Kick-off: six-legged walking robot for the adaptive-behaviour group

The group wants a walking machine to try its insect-style leg controllers on. Simulated legs never slip or catch on things, and those are the events that the work is about. We need one tethered six-legged walking robot, built by hand, and no more are planned this year.

The controller stays on the desk computer, which offers five 5 V command lines. Power comes from the group's 12 V, 15 A bench supply with its latching stop switch. Both stand at the edge of the floor area, and the robot must be able to walk up to 1.5 m from them.

What it must do:
- Walk at 25 mm/s or more on a smooth, dry indoor floor with friction up to 0.4, in sessions of 30 minutes. It carries no payload.
- Step over loose items 20 mm high without grounding its body.
- Keep its standing height when the power goes off.
- Brake every motor within 50 ms if commands stop arriving.
- Tell the controller every driven joint's angle, which feet are on the floor, and when a leg or the head has touched something.
- Stay within a 750 x 750 mm starting square in any leg position, tether aside.
- Weigh no more than 1.5 kg without the tether, so that one hand can lift it out of trouble.
- Show visitors which end is the front, and carry a few status lamps there.

Materials and bought parts should stay within 1,200 dollars. Workshop time is not charged to the project.

Our own instrument workshop will make it. One technician is available, and there is no money for moulds or other tooling that serves a single robot. The students will repair it themselves with hand tools, so drives and wiring must be open to reach.

The designer's answer:

**What a standing leg has to carry**

Six legs walk most simply in two tripods: three legs stand while three step. The hard case is the single middle leg on one side, which balances two corner legs on the other.

My first allowance for mass was 1.1 kg. The pieces add up to about 1.28 kg and loose wiring adds 0.07 kg, so I size for 1.35 kg, or 13.2 N. At the end of a stroke the middle foot carries 46% of that, 6.1 N. The foot stands 159 mm out from the lift axis, so the joint needs 6.1 x 0.159 = 0.97 N m.

For the swing I take the same foot sliding at a friction of 0.4. It is 235 mm from the swing axis: 6.1 x 0.4 x 0.235 = 0.57 N m.

**Two driven axes a leg, and some scrubbing**

A third axis would let each foot follow a straight line. It also needs six more motors. At 12.5 g each they add 75 g before any brackets, and the lift torque rises to 1.02 N m, above what the lift drive gives continuously. They would also strain the budget. I keep two axes, swing and lift, with a fixed knee and a free ankle.

The price is scrub. In a 24 degree stroke the middle foot moves 2 x 235 x sin 12 = 98 mm along the body. A corner foot, striding about a line 50 degrees off the body's, moves only 75 mm along it and 63 mm across. Corner feet therefore slide, and the smooth floor allows it.

The swing axes stand 82 mm apart along the body and 92 mm across. In neutral, corner legs point 40 degrees off the body's line and middle legs straight out, each swinging 25 degrees either way. At the ends of that range two neighbours are parallel and 74 mm apart. Even at the hard stops, 3 degrees further on, their feet's centres stay 60 mm apart, so no command can cross them.

**A lift that holds with the power off**

A gearmotor directly on the lift axis is the obvious choice. The strongest small one I consider stalls at 0.49 N m, half of what is needed, and it would heat up while merely standing.

Instead a 700 rpm gearmotor turns an M4 x 0.7 screw 16 mm above the lift axis. The ratio is 2 pi x 16 / 0.7 = 144. With a quarter of the work getting through the thread, 0.0275 N m at the motor gives 0.99 N m at the leg, and 1.87 N m at the current limit. The thread's lead angle is 3.6 degrees. Friction of 0.15 holds up to 8.5 degrees, so the screw locks and a standing leg needs no current.

The screw runs in two flanged ball bearings, so no thrust reaches the gearbox. A bronze barrel nut rocks in an aluminium 7075 lever between the thigh bars.

The margin is 2%, and the drive therefore limits the mass more tightly than the brief does. At 1.5 kg the joint would need 1.08 N m. Raising the body also drags the feet inward, which adds 6.1 x 0.4 x 0.0305 = 0.07 N m at the ankle's height. At the estimated 1.35 kg that makes 1.04 N m in all, which only the short-term peak covers.

**Swinging without loading the little gearbox**

The swing gearmotor may give 0.09 N m continuously. A 12-tooth pinion on a 96-tooth wheel multiplies that by eight: 0.09 x 8 x 0.9 = 0.65 N m against 0.57. Only half the wheel is kept, since the leg never uses the rest. An acetal bridge holds the pinion's outer end and takes about two thirds of the tooth force off the motor's shaft.

A 3 mm peg in the wheel runs in an arc slot in the hip plate and stops the leg at 28 degrees. The same peg turns the potentiometer through a slotted arm, which puts no thrust on it.

**A body of open tiers**

A moulded shell needs tooling and hides the drives. A single deck is simpler, but one 8.5 mm bush would have to resist the leg's 6.1 x 235 = 1,430 N mm at its own edges, about 170 N. With two tiers of struts 27 mm apart, the bushes' centres are 33.5 mm apart and each takes 43 N.

The struts, posts and hip plates are white ABS, sawn, turned or laser-cut and solvent bonded. ABS bonds quickly, weighs little and needs no tooling. Brass bushes stand out below or above the struts and place the plates, so the bearing parts themselves align the frame. Metal goes where force is concentrated: aluminium 6061 hip yokes and shanks, a 42CrMo4 screw, stainless swing shafts.

Sheet and bar vary in thickness. Where that matters, at the thigh hubs, lift levers and long struts, the mill faces the part to size.

**Feet that report the floor**

Each foot is a 32 mm pad on a free ankle. Its sole slides 1 mm between hard stops and presses a small switch on the way. The stops carry the leg; the switch never does. A long-lever microswitch along each leg's leading side feels obstacles, and a wire feeler does so at the head. The head also carries two table-tennis balls as eyes and three lamps, which make the front plain.

**Power and signals through one ribbon**

A 20-way ribbon, 2 m long, gives six ways to 12 V and six to the return, at 1 A a way. With every motor at its limit the motors draw 6 x (0.29 + 0.53) = 4.9 A. A 5 A fuse at the supply end guards the ribbon.

Someone in a hurry will lift the robot by its tether, and it could drop on a foot. The tail plate can't take that pull: 13.2 N at the clamp, 46 mm behind the plate's root, puts 42 MPa into its two 7 mm edges, about all that ABS bears. So a 2 mm nylon cord runs from the two rear posts between the lower tiers to a knot on the ribbon, and is laced to the ribbon from there on. The knot can get no more than 230 mm from the clamp. The ribbon between them is 250 mm long and stands in a loop, so the cord draws tight first.

An interface board buffers the signals and brakes all motors 21 ms after the last command. Two driver boards slope along the flanks, each serving three legs. Their gates stop each lift at 15 degrees up and 5 down, whatever the computer asks.

Brushed gearmotors with plain potentiometers serve the budget here; twelve closed-loop servo units of this torque would take much of it. Wires to moving legs have slack loops, with ties on the hip so that its solder joints don't flex.

**Building it, and getting back in**

The lower tier is bonded first, then the middle tier with its swing motors and pinions. Each leg is built on the bench, slid between its bushes and pinned to its shaft from the side. The tether, upper frame, rails with potentiometers, driver boards and head follow. The foot switches get their wires before the soles close them in. The other wiring comes last, one leg at a time. The tether's cord is tied on, and then the lift limits are set with the body on a block.

Two screws release a pinion bridge, and two release a lift motor on its plate. A foot comes off at its ankle pin once its two wires are unsoldered.

**Check against the brief**

- Speed, 25 mm/s: met by calculation. A step takes 2.4 s and moves the body 75 to 98 mm, depending on which feet slip: 31 to 41 mm/s.
- Friction 0.4: met for the swing, 0.57 N m needed and 0.03 more for friction in the bushes, against 0.65 continuous and 1.08 at its peak. Raising the body takes 1.04 N m at a lift, above its continuous 0.99 but below its peak of 1.87; to be tested.
- 20 mm items: met. With 10 degrees of lift a foot clears 27 mm hanging level and about 24 mm fully tilted. The lowest points of the body, the tether clamp's screw tips, stand 24 mm up.
- Height without power: met by the thread's angle; to be tested with greased threads.
- 30-minute sessions: motor heating to be tested.
- Braking within 50 ms: met, 21 ms by the circuit's timing.
- Sensing: all twelve joints and six feet have sensors, but the computer's five lines all lead into the robot. What carries the readings back and takes them in must be settled with the group. Touch is partly missed: a leg feels only on its leading side, and the head only on its left, where the feeler reaches out. Before the group gets the robot, two small lever switches like the lift's limit switch, one facing each way, must replace each leg's present one, and the head needs a second feeler to the right, with both bowed out ahead of its front edge. Two small switches weigh 4.8 g against the present 7.3 g, and the 15 g saved on six legs covers the new feeler. Their seats, their wires and the room that they leave between neighbouring legs have still to be worked out.
- Starting square: met, about 660 x 600 mm at the widest leg positions.
- Mass: met at an estimated 1.35 kg; to be weighed.
- Supply and command lines: met, with 4.9 A of the 15 A, and five of the ribbon's eight signal ways. Walking 1.5 m from them: met, with 2 m of tether, of which about 1.75 m reaches out behind the robot.
- Front and lamps: met, with two eyes and three lamps.
- Dry indoor use: met. There are no seals.
- Tooling: no moulds, but the D bores need a broach and the gears module 0.5 cutters; the workshop must say whether it has them.
- Budget: not costed; the parts must be priced against the 1,200 dollars before any are bought. Brushed motors, potentiometers and untooled ABS serve it.
- Open to repair: met for motors and boards; the bonded frame itself doesn't come apart. Missed in the feet: a bonded ring shuts in each switch's wires, and must become removable.

The weak spots are the lift drives, which have 2% in hand when standing and none when raising the body, the scrubbing corner feet, drives without slip clutches, and the loop of ribbon behind the clamp: a hand that takes hold of the loop itself still pulls on the tail plate. A second 2.5 mm layer must be bonded under that plate's edges and root, to bring the 42 MPa down to 10. What a knock on a leg does to the gear teeth must be worked out, and clutches added if they can't bear it. If the lift motors overheat, slower ones of higher ratio must replace them. Before release the tether's cord must be tested with a hanging load. The model doesn't yet have that layer, removable foot rings or the touch changes above: it still has one long-lever microswitch on each leg and a single feeler on the head.

design.py (build123d, millimetres) builds the pieces and their assembly, and ends with product, the parts list, where each made piece names the folder of its shop programs. Its other words: bodies: what moves as one, the first standing still; joins: how the copies of a body hold; joints: a tree, each at 0 in the pose drawn; stops: copies that meet at the end of a range; loops: pins that close a linkage; couples: gears, screws, belts and cables; followers: pushed along until they touch; cables: drawn only; order: each copy with the way it comes from, and how far; show: about six seconds of the product at work; yearly: how many are made in a year; spec: the ratings, loads, sizes and flows of such a product; drives: what moves each axis; balances: it walks, flies, swims or balances; tolerances: datums, sizes and fits that matter, by piece. Part 1 of 3:

FILE: design.py
"""RABI version 2: a hand-built, tethered walking insect with six legs and twelve driven axes."""

from math import acos, asin, atan2, cos, degrees, pi, radians, sin, sqrt, tan

from build123d import *


# Stance: +x is the head, -y the robot's right
HIP_X, HIP_Y = 82, 46  # places of the swing axes
LEGS = [  # name, row, side, neutral bearing from +x, bearing as it stands
    ("right rear", -1, -1, -140, -143), ("right middle", 0, -1, -90, -84), ("right front", 1, -1, -40, -29),
    ("left rear", -1, 1, 140, 164), ("left middle", 0, 1, 90, 114), ("left front", 1, 1, 40, 23)]
ROWS, SIDES = (-1, 0, 1), (-1, 1)
SWING, LIFT, OVERRUN = 25, (-5, 15), 3  # ranges, and the way on to the hard stops
LIFT_X, LIFT_Z = 76, 44.5  # lift axis, out from the swing axis and over the floor
LEG_L, ANKLE_Z = 162, 14
SLOPE = degrees(asin((LIFT_Z - ANKLE_Z) / LEG_L))
FOOT_X = LIFT_X + LEG_L * cos(radians(SLOPE))
RUN = 0.04  # play of a shaft in a reamed hole
BOND = 0.06  # play of a bonded spigot
GRIP = 0.04  # interference of a press fit
DOWEL_GRIP, DOWEL_SLIP = 0.02, 0.03  # a hole is reamed so much under a dowel that it holds, or over one that it slips on
LEAD_IN = 0.3

# Frame: three tiers of white struts on posts
BAR_W, BAR_T, STRUT_L, CROSS_L = 12, 5, 178, 104
PLATE_T = 2.5
POST_X, POST_D, SPIGOT_D, SPIGOT_L = 41, 8, 5, 2.4
POST_L, SHORT_POST_L, TALL_POST_L = 27, 18, 50
SOCKET_DEPTH = 3  # blind seats under the top rail
LOW_Z = 33  # underside of the lower struts
MID_Z = LOW_Z + BAR_T + POST_L
PLATE_Z = MID_Z + BAR_T
DECK_Z = PLATE_Z + PLATE_T
CROSS_Z = PLATE_Z + SHORT_POST_L
RAIL_Z = CROSS_Z + BAR_T + POST_L
TIE_W, TIE_L = 12, 104
OUTRIGGER, HIP_ROOT, WAIST = [(5, 91), (15, 55)], [(12.5, 31)], (7, 17)  # half widths along a hip plate
MOTOR_LOBE = [(28, 46), (37.5, 31.5), (29, 18.5)]  # its flank round a swing motor
TAIL_L, TAIL_W, TAIL_WINDOW = 60, 42, (36, 28)
CLAMP_X, CLAMP_PITCH, CLAMP_L, CLAMP_GROOVE, CLAMP_GAP = -134, 33, 42, 26, 0.75  # its groove is a little shallower than the ribbon
FRAME_X, FRAME_L, FRAME_W, FRAME_RIM, FRAME_LUG = -17, 88, 56, 10, 8
PEG_D, PEG_L, PEG_Y = 4, 10, 22
RIB_FOOT, RIB_TAB, RIB_WEB, TAB_PLAY, RIB_WINDOW = (61, 88), (68, 84), 8, 0.2, 14

# Head
NECK_Y = 10
HEAD_Z = DECK_Z + TALL_POST_L
HEAD_OUTLINE = [(75, 16), (100, 22), (157, 22)]  # one side of the plate
EYE_POST_X, EYE_X, EYE_Y, EYE_D, EYE_WALL = 126, 139, 24, 38, 0.4
EYE_BAR_Z = HEAD_Z + PLATE_T + TALL_POST_L
LAMPS, LAMP_HOLE = [(104, 16), (110, -9), (116, 15)], 5.1  # red, red, green
FEELER_SWITCH, FEELER_TURN = (144, -6), 110
FEELER_D, FEELER_LAP, FEELER_TIP = 1, 14, 25
FEELER_BENDS = [(40, 20, 100), (65, -35, 40)]  # straight run, then angle and radius of the bend

# Bought units
N20_W, N20_H, N20_GEARS, N20_PITCH = 12, 10, 9, 9  # N20 gearmotor face: two M1.6 at 9
N20_CAN, N30_CAN = 15, 20  # the N30 has the same gearbox
N20_SHAFT, N20_FLAT, N20_SHAFT_L, N20_BOSS, N20_TAG = 3, 2.5, 10, 4, 4
POT_D, POT_DEPTH, POT_BUSH, POT_BUSH_L, POT_SHAFT, POT_LEN = 24, 10, 8, 8, 6, 25  # panel bush M8 x 0.75
POT_HOLE, POT_NUT, POT_PANEL, POT_LUG, POT_REACH, POT_LUG_Z = 8.3, 11, 2, 7.5, 22, 3.55
POT_LUGS = (-50, -90, -80, 30, 90, 90)  # bearing of each potentiometer's lugs
V3_L, V3_H, V3_T, V3_HOLES, V3_HINGE, V3_TILT = 27.8, 15.9, 10.3, (22.2, 10.3), (-11.5, 8.2), 6.9  # V3 microswitch
V3_LONG, V3_SHORT, V3_TAB_L, V3_TAB_Y, V3_COMMON_X = 60, 26, 8, (4.5, -1.5), -9  # the tab nearer the lever is the normally closed one
V3_SKEW = degrees(atan2(V3_HOLES[1], V3_HOLES[0]))  # of the line through its screws
V3_PITCH = sqrt(V3_HOLES[0] ** 2 + V3_HOLES[1] ** 2)
SUB_L, SUB_H, SUB_T, SUB_FOOT, SUB_PITCH, SUB_HINGE = 19.8, 10.2, 6.4, 2.9, 9.5, (-8.6, 7.6)  # subminiature microswitch
SUB_LEVER, SUB_TILT, SUB_TAGS, SUB_TAG_L = 70, 9, (-8, 0.8, 8), 4
DETECTOR_W, DETECTOR_BODY, DETECTOR_H, DETECTOR_SPAN = 6, 3.5, 6, 9  # detector switch: on after 0.3, bottoms after 1.5
ANGLE_POT, ANGLE_ROTOR, ANGLE_LEGS, ANGLE_LEG_PITCH = (11, 12, 2.1), 6.5, 7.5, 3.6  # hollow-shaft potentiometer for a 4 mm D shaft
BEARING_D, BEARING_W, BEARING_SHIELD, BEARING_BALL = 9, 4, 7.6, 1.3
BEARING_SEAT = BEARING_D - 0.01  # a light press
INNER_BEARING, OUTER_BEARING = (4, 5.6, 10.3, 1), (3, 5, 10.6, 0.8)  # F684ZZ and MF93ZZ: bore, inner ring, flange and its width
SHIM_D, SHIM_T = 6, 0.5  # DIN 988, 3 x 6
PIN_D, HUB_PIN_L = 2, 10  # ISO 8752 spring pins
PAN_HEADS = {1.6: (3.2, 1.3), 2: (4, 1.6), 2.2: (4.2, 1.8), 2.5: (5, 2.1), 3: (5.6, 2.4)}
NUTS = {2.5: (5, 2, 2.75), 3: (5.5, 2.4, 4)}  # ISO 10511: across flats, hexagon, overall
STANDOFF_L, STANDOFF_STUD, STANDOFF_THREAD = 5, 6, 3.5
CLEAR = {1.6: 1.8, 2: 2.2, 2.2: 2.4, 2.5: 2.7, 3: 3.2}
PILOT = 1.7  # for a 2.2 tapping screw in ABS
XH_PITCH, XH_H, IDC_PITCH, IDC_W, IDC_H, IDC_EXIT = 2.5, 9.8, 2.54, 9, 9, 12  # JST XH and box headers
XH_T, XH_BODY, XH_PIN = 5.75, 7, 3.4
STRAP_W, STRAP_T, STRAP_HEAD = 2.5, 1, (5, 4.7, 3.6)  # cable tie
WAY, RIBBON_T, TETHER_WAYS, BUS_WAYS = 1.27, 0.9, 20, 14

# Swing drive
MODULE, PRESSURE, BACKLASH = 0.5, 20, 0.06
PINION_TEETH, WHEEL_TEETH, SHIFT, SECTOR_TEETH = 12, 96, 0.3, 47  # only half of the wheel is kept
CENTRES, MOTOR_SKEW = MODULE * (PINION_TEETH + WHEEL_TEETH) / 2, 32  # the motor lies so far inward from the strut's line
GEAR_Z, WHEEL_FACE = 75, 4
SOCKET_PLAY, D_PILOT, D_PILOT_Y = 0.05, 2.5, (N20_FLAT - N20_SHAFT) / 2  # play of a D bore on a gearmotor's shaft, and the hole that it is broached from
PINION_JOURNAL, PINION_PLAY, PINION_FLOAT, PINION_TEETH_Z, PINION_L = 5, 0.06, 0.1, (1.9, 6.9), 9.7
BRIDGE_W, BRIDGE_ENDS, BRIDGE_H, BRIDGE_POST, BRIDGE_SCREWS = 13, (-4.5, 10.5), 10, 4.5, [(-4, 7.6), (4, 7.6)]  # from the pinion's axis, away from the wheel
BRIDGE_GAP = PINION_TEETH_Z[1] + 3 * PINION_FLOAT
END_PLAY = 0.4
WHEEL_HUB, WHEEL_BOSS, WHEEL_RIM, WHEEL_SPOKE, WHEEL_CORNER, WHEEL_PIN_Z = 9, 10, 21.5, 3, 2.5, 6.5
WHEEL_ENDS = (DECK_Z + END_PLAY - GEAR_Z, 9.5)
SECTOR = SECTOR_TEETH * 180 / WHEEL_TEETH
STOP_R, STOP_PEG_D, STOP_PEG_L, STOP_PEG_Z = 15, 3, 35, PLATE_Z  # the peg is pressed down to a gauge block, and may stand 0.5 off
RELIEF_AT, RELIEF_W, RELIEF_DEPTH = (HIP_X - STOP_R + 1, 3.5), 6, 2  # pockets in a long strut, under the sweep of a corner leg's peg
ARM_Z, ARM_T, ARM_HUB, ARM_W, ARM_L, ARM_SLOT, ARM_THROAT = RAIL_Z + BAR_T - POT_LEN, 4, 11, 6, 17.5, STOP_PEG_D + DOWEL_SLIP, 13
SHAFT_D, SHAFT_BORE, POT_SOCKET, MOTOR_HOLE = 5, 3, POT_SHAFT + 0.1, N20_BOSS + 0.1
SHAFT_Z = LOW_Z - PLATE_T
SHAFT_L = GEAR_Z + WHEEL_ENDS[1] - SHAFT_Z  # flush with the wheel's hub
SWING_BUSH_D, SWING_FLANGE, FLANGE_T = 7, 10, 1

# Lift drive, with the lift axis at z = 0
SCREW_D, SCREW_PITCH, SCREW_Z = 4, 0.7, 16  # an M4 lead screw, greased
WINDOW, BEARING_WALL = (LIFT_X - 10.5, LIFT_X + 10.5), 3.5  # the lever meets these walls past each end of the lift
FORK_END, BAY_END = WINDOW[1] + BEARING_WALL, WINDOW[0] - BEARING_WALL
INNER_FACE, OUTER_FACE = BAY_END - INNER_BEARING[3], FORK_END + OUTER_BEARING[3]  # the two bearings' flanged ends
SCREW_END_PLAY = 0.03  # shims of 0.25 to 0.75 in all, picked by depth gauge, leave 0.01 to 0.06
SCREW_X = INNER_FACE - SCREW_END_PLAY  # the underside of its head, while the leg carries the robot
SCREW_HEAD, SCREW_HEAD_L, SCREW_SOCKET, SCREW_FLOAT, SCREW_PILOT_L = 5.5, 5.5, 4.5, 0.12, 5.3  # the head floats on the motor's shaft
SCREW_FLATS, SCREW_FLATS_L = 5, 4.5  # a hexagon for a 5 mm spanner
SCREW_PLAIN, SCREW_SHOULDER, SCREW_EDGE, SCREW_L = 6.5, OUTER_FACE - BEARING_W - SHIM_T - SCREW_X, 0.15, 34.5
NOSE_D, NOSE_PITCH, NOSE_THREAD = OUTER_BEARING[0], 0.5, 5.3  # M3; the lock nut is seated with 0.3 N m over its running torque
BARREL_D, BARREL_PLAY, BARREL_SLOT = 7, 0.05, (1.5, 0.8)  # the screw's nut, and a screwdriver's slot to line it up by
LEVER_LEAN = sum(LIFT) / 2  # the lever stands upright in the middle of the lift
LEVER_TURN = SLOPE - LEVER_LEAN
LEVER_HUB, LEVER_FOOT, LEVER_STEM, LEVER_HEAD, LEVER_NECK, LEVER_H, LEVER_CORNER = 9, 6.5, 6, 11.2, 11, 22.5, 0.5
EYE_AT, EYE_SLIDE, SCREW_SLOT, SLOT_FLOOR = SCREW_Z + 0.25, 0.7, SCREW_D + 0.5, 12.5
BARREL_X = LIFT_X + SCREW_Z * tan(radians(LEVER_LEAN))
LIFT_PIN_D, LIFT_PIN_L, LIFT_PIN_HEAD, LIFT_PIN_FLAT, LIFT_PIN_SEAT, LIFT_PIN_TIP = 4, 27, (6, 1), 1.5, 3, 3.6
LIFT_BUSH_D, LIFT_FLANGE, LIFT_SIDE_PLAY = 6, 8, 0.3  # the limb's play between the two flanges
DRIVE_PIN_D, DRIVE_PIN_L, DRIVE_PIN_R = 2.5, 16, 6.5

# Hip yoke, with the lift axis at z = 0
YOKE_TOP = MID_Z - FLANGE_T - LIFT_Z
YOKE_BOTTOM = YOKE_TOP - (POST_L - 2 * FLANGE_T - END_PLAY)
HUB_D, HUB_PIN_Z, HUB_PIN_TURN, NECK_W, NECK_TOP, NECK_R = 9, 12, 45, 3, 5.5, 6.5  # at 45 degrees the pin passes the posts
FORK_X, FORK_W, FORK_TOP, FORK_GAP, FORK_BACK, FORK_ROOF, POCKET_R = 52, 23, 22, 19, 2.5, 10.5, 3.2
BAY_W, BAY_FLOOR, BAY_R = 14, 9.5, 1.7
MOTOR_PLATE_H, MOTOR_PLATE_PITCH, MOTOR_PLATE_ROWS, MOTOR_PLATE_THREAD = 11, 18.5, 5, 7  # two screws over two dowels
PLATE_DOWEL_L, PLATE_DOWEL_HOLE, PLATE_DOWEL_ZONE = 6, 5, 0.02  # their holes in yoke and plate are placed within that zone
LIGHT_HOLE, LIGHT_AT, CHEEK_END = 12, (64, 3), 81
NECK_TIE = (28, (NECK_TOP + YOKE_BOTTOM) / 2)  # a cable tie holds the lift motor's wires on the neck; its hole lies on the neutral axis
LIMIT_AT = (LIFT_X, 15.4)  # the lift limit switch on the leading cheek; the angle board takes the same holes in the other

# Leg, measured along it from the lift axis
THIGH_H, THIGH_ENDS, THIGH_HOLE, KNEE_SCREWS, LEG_PLUG_X = 10, (-5, 62), LIFT_PIN_D + 0.2, (24, 58), 51
THIGH_HUB_T, THIGH_HUB_END = 4.5, 12  # in the fork the bar is faced to this thickness, which the thinnest sheet still gives
SHANK_D, SHANK_WALL, SHANK_ENDS = 8, 1, (19, 151)
LIFT_FLANGE_T = (FORK_GAP - LIFT_SIDE_PLAY - SHANK_D) / 2 - THIGH_HUB_T
BUMP_PIN_X, BUMP_SKEW, BUMP_PIN_D, BUMP_PIN_L = 98, 10, 3, 14  # the bump switch sits on a pin and a screw
SLIP, DOWEL_END = 0.1, 63  # play of what is bonded in or on the raw tube; the dowel that fills it under the knee screws
SADDLE_D, SADDLE_REACH, SADDLE_H, SADDLE_MOUTH, SADDLE_PIN_L = 12, 9, 7.5, 4.5, 4
TONGUE_D, TONGUE_T, TONGUE_NOSE, TONGUE_FLAT, TONGUE_COLLAR, TONGUE_PLUG, TONGUE_CHAMFER = 6, 3, 3.5, 8, 9, 10, 0.5
TONGUE_PIN_X = SHANK_ENDS[1] - TONGUE_PLUG / 2  # a cross pin keeps the ankle's axis level
ANKLE, ANKLE_HOLE, ANKLE_PIN_L = (-20, 14), 2.1, 10
FOOT_D, FOOT_RIM, FOOT_H, PAD_Z = 32, 3.7, 7.2, 1.2
FOOT_POCKET, POCKET_DEPTH, FOOT_WIRE, FOOT_WIRE_AT = 17, 5.3, 1.6, (2.25, 7)
SOLE_D, SOLE_FLANGE, SOLE_FLANGE_T, SOLE_CUP, SOLE_T, SOLE_EDGE = 23, 26, 1.2, 20, 1.5, 0.6
SOLE_TRAVEL, SOLE_PLAY, RING_D, RING_T = 1, 0.3, 29.5, 1.5  # the sole hangs in a ring
CLEVIS_D, CLEVIS_H, CLEVIS_SPIGOT, CLEVIS_SLOT, CLEVIS_DROP, CLEVIS_CHAMFER = 11, 10, 8, 3.2, 4, 0.5  # spigot and slot

# Boards
BOARD_T, SPACER_L, SUPPLY_VOLTS = 1.2, 3, 12
CURRENT_LIMITS = {"swing": 0.29, "lift": 0.53}  # amperes, set at each bridge
DRIVER_L, DRIVER_W, DRIVER_AT, DRIVER_TILT, DRIVER_SCREW_Y = 240, 56, (-17, 80, 96), 30, 18
CHANNELS, DRIVER_BUS_X = (-80, 0, 80), 30  # one channel a leg
RIB_PILOT_DEPTH, RIB_END = 6, DRIVER_SCREW_Y + 4
SOCKETS = {"pot": (3, -10, 19), "swing": (2, 2, 19), "lift": (2, -12, -19), "switches": (6, 2, -19)}  # ways and place in a channel
INTERFACE_X, INTERFACE_L, INTERFACE_W, INTERFACE_SCREW_Y = -39, 138, 40, {-1: 16.5, 0: 14}  # by row; a driver reaches the middle pair through the central frame
INTERFACE_Z = DECK_Z + STANDOFF_L
TETHER_X, BUS_X, HEAD_SOCKET_X = -101, (-79, -68), 11
ANGLE_L, ANGLE_W, ANGLE_AXIS_Y, ANGLE_PADS_Y = 15, 39, -12.5, 12  # the board of a lift potentiometer
STRAP_HOLE, STRAP_HOLE_Y, STRAP_LOOP = 3.5, 15.5, 6  # a cable tie holds the leg's ribbon on that board's edge
EDGE_TIE, EDGE_LOOP, EDGE_TAIL = (-68, -24), 4.5, 18  # one more, with its tail left long, holds a red pair on the right driver board's lower edge
TETHER_DROP_X, TETHER_FREE_X, TETHER_LAND_X, TETHER_END_X = -116, -150, -186, -330
TETHER_LOOP = [(-158, 96), (-178, 96)]  # spare ribbon behind the clamp, so that the cord draws tight first
CORD_D, CORD_Z, CORD_KNOT_X, CORD_TURNS, CORD_PITCH = 2, 43, -260, 3, 30
RIBBON_Z = 2.5  # on the floor, the ribbon lies on the turns of its cord

UP = (Align.CENTER, Align.CENTER, Align.MIN)
DOWN = (Align.CENTER, Align.CENTER, Align.MAX)
ALONG_X, ALONG_Y = (0, 90, 0), (-90, 0, 0)


def polar(radius, angle):
    return radius * cos(radians(angle)), radius * sin(radians(angle))


def half_section(points):
    """The half section of a turned piece from its (radius, z) corners."""
    with BuildSketch(Plane.XZ) as section:
        Polygon(*points, align=None)
    return section.sketch


def mouths(part, d):
    """The edges of a piece's holes of one diameter."""
    return [edge for edge in part.edges().filter_by(GeomType.CIRCLE) if edge.is_closed and abs(2 * edge.radius - d) < 0.001]


def d_bore(play):
    """Slips on a gearmotor's shaft; the flat lies towards +y."""
    with BuildSketch() as bore:
        Circle((N20_SHAFT + play) / 2)
        with Locations((0, N20_FLAT - (N20_SHAFT - play) / 2)):
            Rectangle(2 * N20_SHAFT, N20_SHAFT, align=(Align.CENTER, Align.MIN), mode=Mode.SUBTRACT)
    return bore.sketch


def cross_hole_mouths(z, d, turn=90):
    """Both ends of a pin's hole through a round of diameter d."""
    return [Pos(0, 0, z) * Rot(0, 0, turn + end) * Location((d / 2, 0, 0), ALONG_X) for end in (0, 180)]


def gear_outline(teeth, shift):
    """Involute teeth, the first on +x."""
    pitch, angle = MODULE * teeth / 2, radians(PRESSURE)
    base, root, tip = pitch * cos(angle), pitch - MODULE * (1.25 - shift), pitch + MODULE * (1 + shift)
    thick = MODULE * (pi / 2 + 2 * shift * tan(angle)) - BACKLASH
    start = max(base, root)
    radii = (start, (start + tip) / 2, tip)
    half = [degrees(thick / (2 * pitch) + tan(angle) - angle - tan(acos(base / r)) + acos(base / r)) for r in radii]
    with BuildSketch() as outline:
        with BuildLine():
            for tooth in range(teeth):
                middle, step = tooth * 360 / teeth, 360 / teeth
                for side in SIDES:
                    ThreePointArc(*[polar(r, middle + side * h) for r, h in zip(radii, half)])
                    if start > root:
                        Line(polar(root, middle + side * half[0]), polar(start, middle + side * half[0]))
                Line(polar(tip, middle - half[2]), polar(tip, middle + half[2]))
                Line(polar(root, middle + half[0]), polar(root, middle + step - half[0]))
        make_face()
    return outline.sketch


# Frame

def make_long_strut():
    with BuildPart() as strut:
        Box(STRUT_L, BAR_W, BAR_T, align=UP)
        with GridLocations(HIP_X, 0, 3, 1):
            Hole(SWING_BUSH_D / 2)
        with GridLocations(2 * POST_X, 0, 2, 1):
            Hole(SPIGOT_D / 2)
        chamfer(strut.edges().filter_by(GeomType.CIRCLE), LEAD_IN)
        with BuildSketch(Plane.XY.offset(BAR_T)):  # open towards the body's middle
            for end in SIDES:
                SlotCenterPoint((end * RELIEF_AT[0], BAR_W / 2), (end * RELIEF_AT[0], RELIEF_AT[1]), RELIEF_W)
        extrude(amount=-RELIEF_DEPTH, mode=Mode.SUBTRACT)
    return strut.part


def make_top_rail():
    with BuildPart() as rail:
        Box(STRUT_L, BAR_W, BAR_T, align=UP)
        with GridLocations(HIP_X, 0, 3, 1):
            Hole(POT_HOLE / 2)
        with GridLocations(2 * POST_X, 0, 2, 1):
            Cylinder(SPIGOT_D / 2, SOCKET_DEPTH, align=UP, mode=Mode.SUBTRACT)
        chamfer(rail.edges().filter_by(GeomType.CIRCLE).group_by(Axis.Z)[0], LEAD_IN)
    return rail.part


def make_cross_strut():
    with BuildPart() as strut:
        Box(BAR_W, CROSS_L, BAR_T, align=UP)
        with GridLocations(0, 2 * HIP_Y, 1, 2):
            Hole(SPIGOT_D / 2)
        with GridLocations(0, 2 * PEG_Y, 1, 2):
            Hole(PEG_D / 2)
        chamfer(strut.edges().filter_by(GeomType.CIRCLE), LEAD_IN)
    return strut.part


def post(length):
    with BuildPart() as part:
        with Locations((0, 0, -SPIGOT_L)):
            Cylinder((SPIGOT_D - BOND) / 2, length + 2 * SPIGOT_L, align=UP)
        chamfer(part.edges().filter_by(GeomType.CIRCLE), LEAD_IN)
        Cylinder(POST_D / 2, length, align=UP)
    return part.part


def make_post():
    return post(POST_L)


def make_short_post():
    return post(SHORT_POST_L)


def make_tall_post():
    return post(TALL_POST_L)


def make_tie():
    with BuildPart() as tie:
        with BuildSketch():
            SlotOverall(TIE_L, TIE_W, rotation=90)
        extrude(amount=PLATE_T)
        with GridLocations(0, 2 * HIP_Y, 1, 2):
            Hole(SWING_BUSH_D / 2)
    return tie.part


def make_tail_plate():
    """The rear tie, drawn out into a shelf for the tether's clamp."""
    with BuildPart() as plate:
        with BuildSketch():
            SlotOverall(TIE_L, TIE_W, rotation=90)
            with Locations((-TAIL_L / 2, 0)):
                RectangleRounded(TAIL_L, TAIL_W, 3)
            with Locations((-TIE_W / 2 - TAIL_WINDOW[0] / 2, 0)):
                RectangleRounded(*TAIL_WINDOW, 4, mode=Mode.SUBTRACT)
        extrude(amount=PLATE_T)
        with GridLocations(0, 2 * HIP_Y, 1, 2):
            Hole(SWING_BUSH_D / 2)
        with Locations((CLAMP_X + HIP_X, 0)), GridLocations(0, CLAMP_PITCH, 1, 2):
            Hole(CLEAR[3] / 2)
    return plate.part


def make_tether_clamp():
    """Its ends seat on the tail plate, so that the screws squeeze the ribbon by a sixth and no further."""
    with BuildPart() as clamp:
        Box(BAR_W, CLAMP_L, BAR_T, align=UP)
        Box(BAR_W, CLAMP_GROOVE, CLAMP_GAP, align=UP, mode=Mode.SUBTRACT)
        with GridLocations(0, CLAMP_PITCH, 1, 2):
            Hole(CLEAR[3] / 2)
    return clamp.part


def motor_bearing(row, side):
    """From a swing axis to its motor: inward, and towards the tail but for the rear pair."""
    return -side * (MOTOR_SKEW if row < 0 else 180 - MOTOR_SKEW)


def on_motor_seats(row, *points):
    """Places on a hip plate, given about each of its motors with y pointing away from the wheel."""
    return [tuple((motor_seat(row, side) * Pos(*point)).position)[:2] for side in SIDES for point in points]


def motor_seat(row, side):
    return Pos(0, side * HIP_Y) * Rot(0, 0, motor_bearing(row, side)) * Pos(CENTRES, 0) * Rot(0, 0, -90)


MOTOR_SCREWS = [(side * N20_PITCH / 2, 0) for side in SIDES]


def hip_plate(row):
    """Carries a left and a right swing bush with their motors, the stop slots and two ribs."""
    with BuildPart() as plate:
        with BuildSketch() as outline:
            waist = (WAIST[0] + (POST_D / 2 if row > 0 else 0), WAIST[1])  # the front one carries the head
            ahead, behind = (MOTOR_LOBE, HIP_ROOT) if row < 0 else (HIP_ROOT, MOTOR_LOBE)
            front, back = ([(x, -y) for x, y in half] + half[::-1] for half in ([*OUTRIGGER, *root, waist] for root in (ahead, behind)))
            Polygon(*front, *[(-x, -y) for x, y in back], align=None)
            fillet(outline.vertices(), 2)
            for _, leg_row, side, neutral, _ in LEGS:
                if leg_row == row:
                    with BuildLine(mode=Mode.PRIVATE) as way:
                        CenterArc((0, side * HIP_Y), STOP_R, neutral + 180 - SWING - OVERRUN + 1, 2 * (SWING + OVERRUN - 1))
                    SlotArc(way.edge(), STOP_PEG_D + 0.5, mode=Mode.SUBTRACT)
            with GridLocations(0, sum(RIB_TAB), 1, 2):
                Rectangle(BAR_T + TAB_PLAY, RIB_TAB[1] - RIB_TAB[0] + TAB_PLAY, mode=Mode.SUBTRACT)
        extrude(amount=PLATE_T)
        with GridLocations(0, 2 * HIP_Y, 1, 2):
            Hole(SWING_BUSH_D / 2)
        for points, d in (([(0, 0)], MOTOR_HOLE), (MOTOR_SCREWS, CLEAR[1.6]), (BRIDGE_SCREWS, CLEAR[2.2])):
            with Locations(*on_motor_seats(row, *points)):
                Hole(d / 2)
        if row > 0:
            with Locations((0, 0, PLATE_T)), GridLocations(0, 2 * NECK_Y, 1, 2):
                CounterSinkHole(SPIGOT_D / 2, SPIGOT_D / 2 + LEAD_IN, counter_sink_angle=90)
        else:
            with GridLocations(0, 2 * INTERFACE_SCREW_Y[row], 1, 2):
                Hole(CLEAR[2.5] / 2)
    return plate.part


def make_rear_hip_plate():
    return hip_plate(-1)


def make_middle_hip_plate():
    return hip_plate(0)


def make_front_hip_plate():
    return hip_plate(1)


def make_central_frame():
    """Guards the interface board; its lugs reach on to the front cross strut."""
    with BuildPart() as frame:
        with BuildSketch():
            with Locations((FRAME_X, 0)):
                RectangleRounded(FRAME_L, FRAME_W, 8)
            with Locations((POST_X - FRAME_RIM, 0)), GridLocations(0, 2 * PEG_Y, 1, 2):
                SlotCenterToCenter(2 * FRAME_RIM, FRAME_LUG)
            with Locations((FRAME_X, 0)):
                RectangleRounded(FRAME_L - 2 * FRAME_RIM, FRAME_W - 2 * FRAME_RIM, 2.5, mode=Mode.SUBTRACT)
        extrude(amount=BAR_T)
        with GridLocations(2 * POST_X, 2 * PEG_Y, 2, 2):
            Hole(PEG_D / 2)
    return frame.part


def make_peg():
    with BuildPart() as peg:
        Cylinder((PEG_D - BOND) / 2, PEG_L, align=UP)
        chamfer(peg.edges().filter_by(GeomType.CIRCLE), LEAD_IN)
    return peg.part


def rib_point(across, below):
    """A place on the rib: across the driver board from its middle, and below the rib's sloping edge."""
    down = SPACER_L + below
    c, s = polar(1, DRIVER_TILT)
    return DRIVER_AT[1] + across * c - down * s, DRIVER_AT[2] - DECK_Z - across * s - down * c


def make_rib():
    with BuildPart() as rib:
        with BuildSketch():
            Polygon((RIB_FOOT[0], 0), (RIB_TAB[0], 0), (RIB_TAB[0], -PLATE_T), (RIB_TAB[1], -PLATE_T), (RIB_TAB[1], 0), (RIB_FOOT[1], 0),
                    rib_point(RIB_END, RIB_WEB), rib_point(RIB_END, 0), rib_point(-RIB_END, 0), rib_point(-RIB_END, RIB_WEB), (RIB_FOOT[0], RIB_WEB * 2), align=None)
            with Locations(rib_point(-2, RIB_WEB + 3)):
                Circle(RIB_WINDOW / 2, mode=Mode.SUBTRACT)
        extrude(amount=BAR_T)
        for side in SIDES:
            with Locations(Plane((*rib_point(side * DRIVER_SCREW_Y, 0), BAR_T / 2), z_dir=(*polar(1, 90 - DRIVER_TILT), 0))):
                Hole(PILOT / 2, RIB_PILOT_DEPTH)
    return rib.part


# Head

def feeler_switch_place():
    return Pos(*FEELER_SWITCH, HEAD_Z + PLATE_T + V3_T) * Rot(0, 0, FEELER_TURN) * Rot(180, 0, 0)


FEELER_SCREWS = [(FEELER_SWITCH[0] + x, FEELER_SWITCH[1] + y) for x, y in (polar(side * V3_PITCH / 2, FEELER_TURN + V3_SKEW) for side in SIDES)]


def make_head_plate():
    with BuildPart() as plate:
        with BuildSketch() as outline:
            Polygon(*[(x, -y) for x, y in HEAD_OUTLINE], *HEAD_OUTLINE[::-1], align=None)
            fillet(outline.vertices(), 4)
        extrude(amount=PLATE_T)
        with Locations((HIP_X, -NECK_Y), (HIP_X, NECK_Y), (EYE_POST_X, 0)):
            Hole(SPIGOT_D / 2)
        chamfer(mouths(plate, SPIGOT_D), LEAD_IN)
        with Locations(*LAMPS):
            Hole(LAMP_HOLE / 2)
        with Locations(*FEELER_SCREWS):
            Hole(CLEAR[3] / 2)
    return plate.part


def make_eye_bar():
    with BuildPart() as bar:
        with BuildSketch():
            for side in SIDES:
                SlotCenterPoint(((EYE_X - EYE_POST_X) / 2, side * EYE_Y / 2), (0, 0), BAR_W)
        extrude(amount=BAR_T)
        Hole(SPIGOT_D / 2)
        chamfer(mouths(bar, SPIGOT_D), LEAD_IN)
        with Locations((EYE_X - EYE_POST_X, 0)), GridLocations(0, 2 * EYE_Y, 1, 2):
            Hole(PEG_D / 2)
    return bar.part


def make_eye():
    with BuildPart() as eye:
        Sphere(EYE_D / 2)
        Sphere(EYE_D / 2 - EYE_WALL, mode=Mode.SUBTRACT)
        Cylinder(PEG_D / 2, EYE_D, align=DOWN, mode=Mode.SUBTRACT)  # pierced for its peg
    return eye.part


def make_feeler():
    with BuildPart() as feeler:
        with BuildLine() as path:
            start, heading = (0, 0), 0
            for run, angle, radius in FEELER_BENDS:
                straight = PolarLine(start, run, heading)
                start, heading = JernArc(straight @ 1, straight % 1, radius, angle) @ 1, heading + angle
            PolarLine(start, FEELER_TIP, heading)
        with BuildSketch(Plane.YZ):
            Circle(FEELER_D / 2)
        sweep(path=path.line)
    return feeler.part


# Swing drive

def bush(bore, outside, length, flange, flange_t):
    """The flange stands on z = 0, the seat hangs below."""
    with BuildPart() as part:
        revolve(half_section([(bore / 2 + LEAD_IN, flange_t), (flange / 2, flange_t), (flange / 2, 0), (outside / 2, 0), (outside / 2, LEAD_IN - length),
                              (outside / 2 - LEAD_IN, -length), (bore / 2, -length), (bore / 2, flange_t - LEAD_IN)]), Axis.Z)
    return part.part


SWING_BUSH = (SHAFT_D, SWING_BUSH_D + GRIP, BAR_T + PLATE_T, SWING_FLANGE, FLANGE_T)
LIFT_BUSH = (LIFT_PIN_D, LIFT_BUSH_D + GRIP, (FORK_W - FORK_GAP) / 2, LIFT_FLANGE, LIFT_FLANGE_T)


def make_swing_bush():
    """Its seat is knurled, to hold in the plastic; it stands out of the strut as the pilot of a tie or hip plate."""
    return bush(*SWING_BUSH)


SHAFT_PINS = ((LIFT_Z + HUB_PIN_Z - SHAFT_Z, HUB_PIN_TURN), (GEAR_Z + WHEEL_PIN_Z - SHAFT_Z, 90))  # height and bearing


def make_swing_shaft():
    with BuildPart() as shaft:
        Cylinder((SHAFT_D - RUN) / 2, SHAFT_L, align=UP)
        chamfer(shaft.edges().filter_by(GeomType.CIRCLE), LEAD_IN)
        Hole(SHAFT_BORE / 2)
        with Locations(*[mouth for z, turn in SHAFT_PINS for mouth in cross_hole_mouths(z, SHAFT_D, turn)]):
            CounterSinkHole(PIN_D / 2, PIN_D / 2 + LEAD_IN, SHAFT_D / 2, 90)
    return shaft.part


def sector_plan():
    """What is kept of the wheel; each cut runs down the middle of a tooth's gap."""
    with BuildSketch() as plan:
        Polygon((0, 0), polar(CENTRES, -SECTOR), (CENTRES, -CENTRES), (CENTRES, CENTRES), polar(CENTRES, SECTOR), align=None)
        Circle(WHEEL_BOSS / 2)
        fillet(plan.vertices().group_by(Axis.X)[0], WHEEL_CORNER)
    return plan.sketch


def wheel_window(side):
    with BuildSketch() as window:
        Circle(WHEEL_RIM)
        with Locations((WHEEL_SPOKE + WHEEL_RIM / 2, side * (WHEEL_SPOKE + WHEEL_RIM / 2))):
            Rectangle(WHEEL_RIM, WHEEL_RIM, mode=Mode.INTERSECT)
        fillet(window.vertices(), WHEEL_CORNER)
    return window.sketch


def make_swing_wheel():
    """Pinned to its shaft on the bench. Where its hub rests on the upper bush and the yoke on the lower, the yoke's pin holes are level."""
    with BuildPart() as wheel:
        with BuildSketch():
            add(gear_outline(WHEEL_TEETH, -SHIFT))
            add(sector_plan(), mode=Mode.INTERSECT)
            add([wheel_window(side) for side in SIDES], mode=Mode.SUBTRACT)
        extrude(amount=WHEEL_FACE, dir=(0, 0, 1))
        with Locations((0, 0, WHEEL_ENDS[0])):
            Cylinder(WHEEL_HUB / 2, WHEEL_ENDS[1] - WHEEL_ENDS[0], align=UP)
        chamfer(wheel.edges().filter_by(GeomType.CIRCLE).sort_by(Axis.Z)[-1], LEAD_IN)
        with Locations(Location((0, 0, WHEEL_ENDS[0]), (180, 0, 0))):
            CounterSinkHole(SHAFT_D / 2, SHAFT_D / 2 + LEAD_IN, counter_sink_angle=90)
        with Locations((STOP_R, 0, WHEEL_FACE)):
            CounterSinkHole((STOP_PEG_D - DOWEL_GRIP) / 2, STOP_PEG_D / 2 + LEAD_IN, counter_sink_angle=90)
        with Locations(*cross_hole_mouths(WHEEL_PIN_Z, WHEEL_HUB)):
            CounterSinkHole(PIN_D / 2, PIN_D / 2 + LEAD_IN, WHEEL_HUB / 2, 90)
    return wheel.part


def make_pinion():
    """Slips on the motor's shaft, and is kept there by the bridge in which its upper journal runs."""
    with BuildPart() as pinion:
        Cylinder((PINION_JOURNAL - PINION_PLAY) / 2, PINION_L, align=UP)
        chamfer(pinion.edges().sort_by(Axis.Z)[-1], LEAD_IN)
        extrude(Pos(0, 0, PINION_TEETH_Z[0]) * gear_outline(PINION_TEETH, SHIFT), PINION_TEETH_Z[1] - PINION_TEETH_Z[0], dir=(0, 0, 1))
        extrude(d_bore(SOCKET_PLAY), PINION_L, mode=Mode.SUBTRACT)
        Cone(N20_SHAFT / 2 + LEAD_IN, 0, N20_SHAFT / 2 + LEAD_IN, align=UP, mode=Mode.SUBTRACT)
    return pinion.part


def make_pinion_bridge():
    """The pinion's outer bearing: it takes two thirds of the tooth force off the gearmotor's shaft. The journal places it before it is screwed down."""
    with BuildPart() as bridge:
        with Locations((0, sum(BRIDGE_ENDS) / 2)):
            Box(BRIDGE_W, BRIDGE_ENDS[1] - BRIDGE_ENDS[0], BRIDGE_H, align=UP)
        with Locations((0, BRIDGE_POST)):
            Box(BRIDGE_W, BRIDGE_W, BRIDGE_GAP, align=(Align.CENTER, Align.MAX, Align.MIN), mode=Mode.SUBTRACT)
        Hole(PINION_JOURNAL / 2)
        with Locations(*BRIDGE_SCREWS):
            Hole(PILOT / 2)
    return bridge.part


def arm_plan():
    with BuildSketch() as plan:
        Circle(ARM_HUB / 2)
        Rectangle(ARM_L, ARM_W, align=(Align.MIN, Align.CENTER))
        fillet(plan.vertices().filter_by_position(Axis.X, 1, ARM_L), 1)
    return plan.sketch


def make_potentiometer_arm():
    """Its slot straddles the stop peg, so that the potentiometer takes neither thrust nor side load."""
    with BuildPart() as arm:
        extrude(arm_plan(), ARM_T)
        with Locations((0, 0, ARM_T)):
            CounterSinkHole(POT_SOCKET / 2, POT_SOCKET / 2 + LEAD_IN, counter_sink_angle=90)
        with BuildSketch():
            SlotCenterPoint((ARM_L, 0), (ARM_THROAT, 0), ARM_SLOT)
        extrude(amount=ARM_T, mode=Mode.SUBTRACT)
        with Locations(Location((0, 0, ARM_T / 2), ALONG_X)):
            Cylinder(1, ARM_HUB, align=DOWN, mode=Mode.SUBTRACT)  # M2
    return arm.part


# Hip and lift drive

def yoke_plan():
    with BuildSketch() as plan:
        Circle(HUB_D / 2)
        Rectangle(FORK_X, NECK_W, align=(Align.MIN, Align.CENTER))
        with Locations((FORK_X, 0)):
            Rectangle(FORK_END - FORK_X, FORK_W, align=(Align.MIN, Align.CENTER))
        fillet([v for v in plan.vertices() if abs(abs(v.Y) - NECK_W / 2) < 0.01], NECK_R)
        fillet(plan.vertices().group_by(Axis.X)[-1], POCKET_R + (FORK_W - FORK_GAP) / 2)
    return plan.sketch


PLATE_SCREWS, PLATE_DOWELS = ([(side * MOTOR_PLATE_PITCH / 2, row * MOTOR_PLATE_ROWS / 2) for side in SIDES] for row in (1, -1))


def make_hip_yoke():
    low = (Align.MIN, Align.CENTER)
    with BuildPart() as yoke:
        extrude(Pos(0, 0, YOKE_BOTTOM) * yoke_plan(), FORK_TOP - YOKE_BOTTOM)
        with Locations((HUB_D / 2, 0, NECK_TOP)):  # the lift motor lies over the neck
            Box(FORK_X - HUB_D / 2, FORK_W, FORK_TOP, align=(*low, Align.MIN), mode=Mode.SUBTRACT)
        with Locations((0, 0, YOKE_TOP)):
            Box(FORK_W, FORK_W, FORK_TOP, align=UP, mode=Mode.SUBTRACT)
        with BuildSketch(Plane.XY.offset(FORK_ROOF)):  # the fork, open below and in front
            with Locations((FORK_X + FORK_BACK, 0)):
                RectangleRounded(FORK_END - FORK_X + FORK_GAP, FORK_GAP, POCKET_R, align=low)
        extrude(amount=YOKE_BOTTOM - FORK_ROOF, mode=Mode.SUBTRACT)
        with Locations((CHEEK_END, 0, FORK_ROOF)):  # the cheeks end just past the lift pin
            Box(FORK_W, FORK_W, FORK_TOP, align=(*low, Align.MAX), mode=Mode.SUBTRACT)
        with BuildSketch(Plane.XY.offset(BAY_FLOOR)):  # rooms for the lever and for the lead screw's head
            with Locations((WINDOW[0], 0)):
                RectangleRounded(WINDOW[1] - WINDOW[0], FORK_GAP, POCKET_R, align=low)
            with Locations((BAY_END, 0)):
                RectangleRounded(BAY_W, BAY_W, BAY_R, align=(Align.MAX, Align.CENTER))
        extrude(amount=FORK_TOP, mode=Mode.SUBTRACT)
        with Locations((0, 0, YOKE_TOP)):
            CounterSinkHole(SHAFT_D / 2, SHAFT_D / 2 + LEAD_IN, counter_sink_angle=90)
        with Locations(*cross_hole_mouths(HUB_PIN_Z, HUB_D, HUB_PIN_TURN)):
            CounterSinkHole(PIN_D / 2, PIN_D / 2 + LEAD_IN, HUB_D / 2, 90)
        with Locations(Location((FORK_END, 0, SCREW_Z), ALONG_X)):  # both bearing seats in one line
            CounterSinkHole(BEARING_SEAT / 2, BEARING_D / 2 + LEAD_IN, FORK_END - BAY_END, 90)
        for (x, z), d in (((LIFT_X, 0), LIFT_BUSH_D), (LIGHT_AT, LIGHT_HOLE), (NECK_TIE, STRAP_HOLE)):
            with Locations(Location((x, 0, z), ALONG_Y)):
                Hole(d / 2)
        with Locations(*[Location((LIMIT_AT[0] + side * SUB_PITCH / 2, 0, LIMIT_AT[1]), ALONG_Y) for side in SIDES]):
            Hole(1)  # M2 in both cheeks, for a left or a right leg
        for places, d, depth in ((PLATE_SCREWS, 2, MOTOR_PLATE_THREAD), (PLATE_DOWELS, PIN_D - DOWEL_GRIP, PLATE_DOWEL_HOLE)):  # M2, and dowels
            with Locations(*[Location((FORK_X, y, SCREW_Z + z), ALONG_X) for y, z in places]):
                Cylinder(d / 2, depth, align=UP, mode=Mode.SUBTRACT)
    return yoke.part


def make_motor_plate():
    """Two dowels and the reamed seat of the motor's boss keep the motor in line with the lead screw."""
    with BuildPart() as plate:
        with BuildSketch():
            RectangleRounded(FORK_W + 1, MOTOR_PLATE_H, 2)
        extrude(amount=PLATE_T)
        for places, d in (([(0, 0)], N20_BOSS + DOWEL_SLIP), (MOTOR_SCREWS, CLEAR[1.6]), (PLATE_SCREWS, CLEAR[2]), (PLATE_DOWELS, PIN_D + DOWEL_SLIP)):
            with Locations(*places):
                Hole(d / 2)
    return plate.part


def make_lift_bush():
    return bush(*LIFT_BUSH)


def screw_hexagon():
    with BuildSketch() as hexagon:
        RegularPolygon(SCREW_FLATS / 2, 6, major_radius=False)
    return hexagon.sketch


def make_lead_screw():
    """Right-hand. The lock nut clamps the outer bearing's inner ring and the shims on the square shoulder, so that none of its force passes through the balls.

    That bearing carries the robot's weight; the motor gives only torque. A spanner reaches the hexagon from above.
    """
    head, shank, nose = SCREW_HEAD / 2, SCREW_D / 2, NOSE_D / 2
    with BuildPart() as screw:
        revolve(half_section([(0, -SCREW_HEAD_L), (head - LEAD_IN, -SCREW_HEAD_L), (head, LEAD_IN - SCREW_HEAD_L), (head, 0), (shank, 0), (shank, SCREW_SHOULDER - SCREW_EDGE),
                              (shank - SCREW_EDGE, SCREW_SHOULDER), (nose, SCREW_SHOULDER), (nose, SCREW_L - LEAD_IN), (nose - LEAD_IN, SCREW_L), (0, SCREW_L)]), Axis.Z)
        with BuildSketch(Plane.XY.offset(-SCREW_HEAD_L)):
            Circle(SCREW_HEAD)
            add(screw_hexagon(), mode=Mode.SUBTRACT)
        extrude(amount=SCREW_FLATS_L, mode=Mode.SUBTRACT)
        extrude(Pos(0, 0, -SCREW_HEAD_L) * d_bore(SCREW_FLOAT), SCREW_SOCKET, mode=Mode.SUBTRACT)
        with Locations((0, 0, -SCREW_HEAD_L)):
            Cone(N20_SHAFT / 2 + LEAD_IN, 0, N20_SHAFT / 2 + LEAD_IN, align=UP, mode=Mode.SUBTRACT)
        with Locations((0, D_PILOT_Y, -SCREW_HEAD_L)):
            Cylinder(D_PILOT / 2, SCREW_PILOT_L, align=UP, mode=Mode.SUBTRACT)  # room for the broach's chips
    return screw.part


def make_barrel_nut():
    """Rocks in the lever's eye, greased like its thread."""
    with BuildPart() as barrel:
        Cylinder((BARREL_D - BARREL_PLAY) / 2, SHANK_D)
        chamfer(barrel.edges().filter_by(GeomType.CIRCLE), LEAD_IN)
        with Locations(Location((0, 0, 0), ALONG_X)):
            Hole(SCREW_D / 2)  # M4
        with Locations((0, 0, SHANK_D / 2)):
            Box(BARREL_SLOT[0], BARREL_D, BARREL_SLOT[1], align=DOWN, mode=Mode.SUBTRACT)
    return barrel.part


DRIVE_PINS = [polar(side * DRIVE_PIN_R, -LEVER_TURN) for side in SIDES]  # along the leg, as the lever sees it


def lever_plan():
    """The lift axis is the origin; the head stands on +y."""
    with BuildSketch() as plan:
        Circle(LEVER_HUB / 2)
        SlotCenterPoint((0, 0), DRIVE_PINS[1], LEVER_FOOT)
        stem = [(LEVER_STEM / 2, 0), (LEVER_STEM / 2, LEVER_NECK - LEVER_STEM / 2), (LEVER_HEAD / 2, SLOT_FLOOR), (LEVER_HEAD / 2, LEVER_H)]
        Polygon(*stem, *[(-x, y) for x, y in stem[::-1]], align=None)
        fillet(plan.vertices().group_by(Axis.Y)[-1], LEVER_CORNER)
    return plan.sketch


def lever_eye():
    with BuildSketch() as eye:
        with Locations((0, EYE_AT)):
            SlotCenterToCenter(EYE_SLIDE, BARREL_D, rotation=90)
    return eye.sketch


def make_lift_lever():
    """Faced to its thickness, it stands between the thigh bars on two dowels; the lead screw passes through its slit head."""
    with BuildPart() as lever:
        extrude(lever_plan() - lever_eye(), SHANK_D)
        with Locations((0, SLOT_FLOOR, SHANK_D / 2)):
            Box(2 * LEVER_HEAD, LEVER_H, SCREW_SLOT, align=(Align.CENTER, Align.MIN, Align.CENTER), mode=Mode.SUBTRACT)
        Hole(LIFT_PIN_D / 2)
        chamfer(mouths(lever, LIFT_PIN_D), LEAD_IN)
        with Locations(*DRIVE_PINS):
            Hole((DRIVE_PIN_D - DOWEL_GRIP) / 2)
        with Locations(Location((0, 0, SHANK_D / 2), ALONG_Y)):
            Cylinder(1, LEVER_HUB, align=DOWN, mode=Mode.SUBTRACT)  # M2
    return lever.part


LIFT_PIN_FLATS = [((FORK_W - LIFT_PIN_SEAT) / 2, (FORK_W + LIFT_PIN_SEAT) / 2), (LIFT_PIN_L - LIFT_PIN_TIP, LIFT_PIN_L)]


def make_lift_pin():
    """Turns with the leg: the lever's set screw stands in one flat, and the other drives the potentiometer."""
    with BuildPart() as pin:
        Cylinder((LIFT_PIN_D - RUN) / 2, LIFT_PIN_L, align=UP)
        chamfer(pin.edges().sort_by(Axis.Z)[-1], LEAD_IN)
        Cylinder(LIFT_PIN_HEAD[0] / 2, LIFT_PIN_HEAD[1], align=DOWN)
        for start, end in LIFT_PIN_FLATS:
            with Locations((0, -LIFT_PIN_FLAT, start)):
                Box(LIFT_PIN_D, LIFT_PIN_D, end - start, align=(Align.CENTER, Align.MAX, Align.MIN), mode=Mode.SUBTRACT)
    return pin.part


# Leg and foot

def make_thigh_bar():
    with BuildPart() as bar:
        with BuildSketch():
            SlotCenterPoint((sum(THIGH_ENDS) / 2, 0), (THIGH_ENDS[1], 0), THIGH_H)
        extrude(amount=BAR_T)
        with Locations((THIGH_HUB_END, 0, THIGH_HUB_T)):
            Box(THIGH_ENDS[1], 2 * THIGH_H, BAR_T, align=(Align.MAX, Align.CENTER, Align.MIN), mode=Mode.SUBTRACT)
        Hole(THIGH_HOLE / 2)
        with GridLocations(2 * DRIVE_PIN_R, 0, 2, 1):
            Hole((DRIVE_PIN_D - DOWEL_GRIP) / 2)
        chamfer(mouths(bar, THIGH_HOLE) + mouths(bar, DRIVE_PIN_D - DOWEL_GRIP), LEAD_IN)
        with Locations(*[(x, 0) for x in KNEE_SCREWS]):
            Hole(CLEAR[2.5] / 2)
    return bar.part


BUMP_SCREW = polar(V3_PITCH, V3_SKEW - BUMP_SKEW)  # from the pin, along the leg and across it
SADDLE_X = BUMP_PIN_X + BUMP_SCREW[0]


def make_shank():
    with BuildPart() as shank:
        with BuildSketch(Plane.YZ.offset(SHANK_ENDS[0])):
            Circle(SHANK_D / 2)
            Circle(SHANK_D / 2 - SHANK_WALL, mode=Mode.SUBTRACT)
        extrude(amount=SHANK_ENDS[1] - SHANK_ENDS[0])
        with Locations(*[Location((x, 0, 0), ALONG_Y) for x in KNEE_SCREWS]):
            Hole(CLEAR[2.5] / 2)
        with Locations((BUMP_PIN_X, 0, 0)):
            Hole((BUMP_PIN_D + SLIP) / 2)
        with Locations((SADDLE_X, 0, 0)):
            Cylinder((PIN_D + SLIP) / 2, SHANK_D, align=DOWN, mode=Mode.SUBTRACT)
        with Locations(Location((TONGUE_PIN_X, 0, 0), ALONG_Y)):
            Hole(PIN_D / 2)
    return shank.part


SHANK_PLUG = SHANK_D - 2 * SHANK_WALL - SLIP


def make_knee_dowel():
    """Keeps the knee screws from crushing the tube. It lies dry, flush with the tube's end, and the screws hold it."""
    with BuildPart() as dowel:
        with BuildSketch(Plane.YZ.offset(SHANK_ENDS[0])):
            Circle(SHANK_PLUG / 2)
        extrude(amount=DOWEL_END - SHANK_ENDS[0])
        with Locations(*[Location((x, 0, 0), ALONG_Y) for x in KNEE_SCREWS]):
            Hole(CLEAR[2.5] / 2)
    return dowel.part

def make_saddle():
    """Cradles the shank, placed by a pin from below, and takes the bump switch's screw beside it."""
    with BuildPart() as saddle:
        with BuildSketch():
            Circle(SADDLE_D / 2)
            with Locations((0, SHANK_D / 2)):
                Rectangle(SADDLE_REACH, SADDLE_H, align=(Align.MIN, Align.MAX))
                Rectangle(2 * SADDLE_REACH, SADDLE_H, align=(Align.CENTER, Align.MIN), mode=Mode.SUBTRACT)
            Circle(SHANK_D / 2 + SLIP, mode=Mode.SUBTRACT)
            Rectangle(SADDLE_MOUTH, SADDLE_H, align=(Align.CENTER, Align.MIN), mode=Mode.SUBTRACT)
        extrude(amount=BAR_T)
        with Locations(Location((BUMP_SCREW[1], 0, BAR_T / 2), ALONG_Y)):
            Hole(PILOT / 2)
        with Locations(Location((0, 0, BAR_T / 2), ALONG_Y)):
            Hole((PIN_D - DOWEL_GRIP) / 2, SADDLE_D)
    return saddle.part


TONGUE_SEAT = LEG_L - SHANK_ENDS[1]
TONGUE_PINS = ((0, PIN_D - DOWEL_GRIP), (LEG_L - TONGUE_PIN_X, PIN_D))


def make_ankle_tongue():
    """The ankle pin is pressed through it at z = 0; its plug points to +z."""
    with BuildPart() as tongue:
        revolve(half_section([(0, -TONGUE_NOSE), (TONGUE_D / 2 - TONGUE_CHAMFER, -TONGUE_NOSE), (TONGUE_D / 2, TONGUE_CHAMFER - TONGUE_NOSE), (TONGUE_D / 2, TONGUE_COLLAR),
                              (SHANK_D / 2, TONGUE_COLLAR), (SHANK_D / 2, TONGUE_SEAT), (SHANK_PLUG / 2, TONGUE_SEAT), (SHANK_PLUG / 2, TONGUE_SEAT + TONGUE_PLUG - TONGUE_CHAMFER),
                              (SHANK_PLUG / 2 - TONGUE_CHAMFER, TONGUE_SEAT + TONGUE_PLUG), (0, TONGUE_SEAT + TONGUE_PLUG)]), Axis.Z)
        with Locations(*[(0, side * TONGUE_T, TONGUE_FLAT) for side in SIDES]):
            Box(SHANK_D, TONGUE_T, TONGUE_FLAT + TONGUE_NOSE, align=DOWN, mode=Mode.SUBTRACT)
        for z, d in TONGUE_PINS:
            with Locations(Location((0, 0, z), ALONG_Y)):
                Hole(d / 2)
    return tongue.part


SOLE_H = PAD_Z + RING_T + SOLE_TRAVEL + SOLE_FLANGE_T  # as it stands, the sole's flange bears on the pad and the switch carries nothing
PAD_POCKETS = ((RING_D, RING_T), (SOLE_FLANGE + 0.5, SOLE_H - PAD_Z), (FOOT_POCKET, POCKET_DEPTH))
CLEVIS_PIN_Z = ANKLE_Z - PAD_Z - FOOT_H
FOOT_CROWN = (FOOT_D - CLEVIS_D) / 2 - 1.5
FOOT_ARC = (FOOT_CROWN ** 2 + (FOOT_H - FOOT_RIM) ** 2) / (2 * (FOOT_H - FOOT_RIM))


def make_foot_pad():
    with BuildPart() as pad:
        with BuildSketch(Plane.XZ):
            with BuildLine():
                rim = Polyline((FOOT_D / 2 - FOOT_CROWN, FOOT_H), (0, FOOT_H), (0, 0), (FOOT_D / 2, 0), (FOOT_D / 2, FOOT_RIM))
                RadiusArc(rim @ 0, rim @ 1, FOOT_ARC)
            make_face()
        revolve(axis=Axis.Z)
        with Locations((0, 0, FOOT_H)):
            CounterSinkHole(CLEVIS_SPIGOT / 2, CLEVIS_SPIGOT / 2 + LEAD_IN, counter_sink_angle=90)
        for d, depth in PAD_POCKETS:
            Cylinder(d / 2, depth, align=UP, mode=Mode.SUBTRACT)
        with Locations(*[(side * FOOT_WIRE_AT[0], side * FOOT_WIRE_AT[1]) for side in SIDES]):
            Hole(FOOT_WIRE / 2)
    return pad.part


def make_clevis():
    with BuildPart() as clevis:
        Cylinder(CLEVIS_D / 2, CLEVIS_H, align=UP)
        Cylinder((CLEVIS_SPIGOT - BOND) / 2, FOOT_H - POCKET_DEPTH, align=DOWN)
        rims = clevis.edges().filter_by(GeomType.CIRCLE).sort_by(Axis.Z)
        chamfer([rims[0], rims[-1]], CLEVIS_CHAMFER)
        with Locations((0, 0, CLEVIS_PIN_Z - CLEVIS_DROP)):
            Box(2 * CLEVIS_D, CLEVIS_SLOT, CLEVIS_H, align=UP, mode=Mode.SUBTRACT)
        with Locations(Location((0, 0, CLEVIS_PIN_Z), ALONG_Y)):
            Hole(ANKLE_HOLE / 2)
    return clevis.part


def make_sole():
    """A cup that slides in the foot ring. Its flange hangs on the ring in the air, and carries the leg on the floor."""
    with BuildPart() as sole:
        Cylinder((SOLE_D - SOLE_PLAY) / 2, SOLE_H, align=UP)
        chamfer(sole.edges().sort_by(Axis.Z)[0], SOLE_EDGE)
        with Locations((0, 0, SOLE_H)):
            Cylinder(SOLE_FLANGE / 2, SOLE_FLANGE_T, align=DOWN)
            Hole(SOLE_CUP / 2, SOLE_H - SOLE_T)
    return sole.part


def make_foot_ring():
    with BuildPart() as ring:
        Cylinder((RING_D - BOND) / 2, RING_T, align=UP)
        chamfer(ring.edges().sort_by(Axis.Z)[-1], LEAD_IN)
        Hole(SOLE_D / 2)
    return ring.part


# Boards

DRIVER_HOLES = [(row * HIP_X - DRIVER_AT[0], side * DRIVER_SCREW_Y) for row in ROWS for side in SIDES]
INTERFACE_HOLES = [(row * HIP_X - INTERFACE_X, side * INTERFACE_SCREW_Y[row]) for row in ROWS[:2] for side in SIDES]
ANGLE_HOLES = [(side * SUB_PITCH / 2, ANGLE_AXIS_Y + LIMIT_AT[1]) for side in SIDES]
ANGLE_BORE = LIFT_PIN_D + 0.5


def strap_centre(loop, wall):
    """From a hole in a wall to the middle of the cable tie that bears in it."""
    return (sqrt(STRAP_HOLE ** 2 - STRAP_W ** 2) + sqrt(loop ** 2 - wall ** 2)) / 2


def board(length, width, holes, d):
    with BuildPart() as part:
        Box(length, width, BOARD_T, align=UP)
        with Locations(*holes):
            Hole(d / 2)
    return part.part


def make_driver_board():
    with BuildPart() as part:
        add(board(DRIVER_L, DRIVER_W, DRIVER_HOLES, CLEAR[2.5]))
        with Locations(EDGE_TIE):
            Hole(STRAP_HOLE / 2)
    return part.part


def make_interface_board():
    return board(INTERFACE_L, INTERFACE_W, INTERFACE_HOLES, CLEAR[2.5])


def make_angle_board():
    """Carries a lift potentiometer. Where its back lies on the fork it has no copper; the wires go through holes above the fork."""
    with BuildPart() as part:
        add(board(ANGLE_L, ANGLE_W, ANGLE_HOLES, CLEAR[2]))
        with Locations((0, ANGLE_AXIS_Y)):
            Hole(ANGLE_BORE / 2)
        with Locations((0, STRAP_HOLE_Y)):
            Hole(STRAP_HOLE / 2)
    return part.part


# Bought parts

def make_gearmotor(can):
    end = -N20_GEARS - can
    with BuildPart() as motor:
        Box(N20_W, N20_H, 1.5, align=DOWN)
        with Locations((0, 0, 1 - N20_GEARS)):
            Box(N20_W, N20_H, 1, align=DOWN)
        with Locations(*[(side * (N20_W / 2 - 1.1), side * (1.1 - N20_H / 2), -0.5) for side in SIDES]):
            Cylinder(1, N20_GEARS - 1, align=DOWN)
        with Locations((-1.8, -1.8, 0.8 - N20_GEARS)):
            Cylinder(2.9, 3.2, align=UP)  # a middle gear
        Cylinder(N20_BOSS / 2, 0.8, align=UP)
        Cylinder(N20_SHAFT / 2 + 0.03, 4, mode=Mode.SUBTRACT)
        with GridLocations(N20_PITCH, 0, 2, 1):
            Cylinder(0.8, 4, mode=Mode.SUBTRACT)
        with BuildSketch(Plane.XY.offset(-N20_GEARS)):
            Circle(N20_W / 2)
            Rectangle(N20_W + 1, N20_H, mode=Mode.INTERSECT)
        extrude(amount=-can)
        with Locations((0, 0, end)):
            Cylinder(2.5, 1, align=DOWN)
            with GridLocations(2 * N20_TAG, 0, 2, 1):
                Box(0.4, 1.8, 3, align=DOWN)
    return motor.part


def make_gearmotor_shaft():
    with BuildPart() as shaft:
        with Locations((0, 0, -4.5)):
            Cylinder(N20_SHAFT / 2, N20_SHAFT_L + 4.5, align=UP)
            Cylinder(3.6, 2.8, align=UP)  # the last gear
        with Locations((0, N20_FLAT - N20_SHAFT / 2, 1)):
            Box(N20_SHAFT, N20_SHAFT, N20_SHAFT_L, align=(Align.CENTER, Align.MIN, Align.MIN), mode=Mode.SUBTRACT)
    return shaft.part
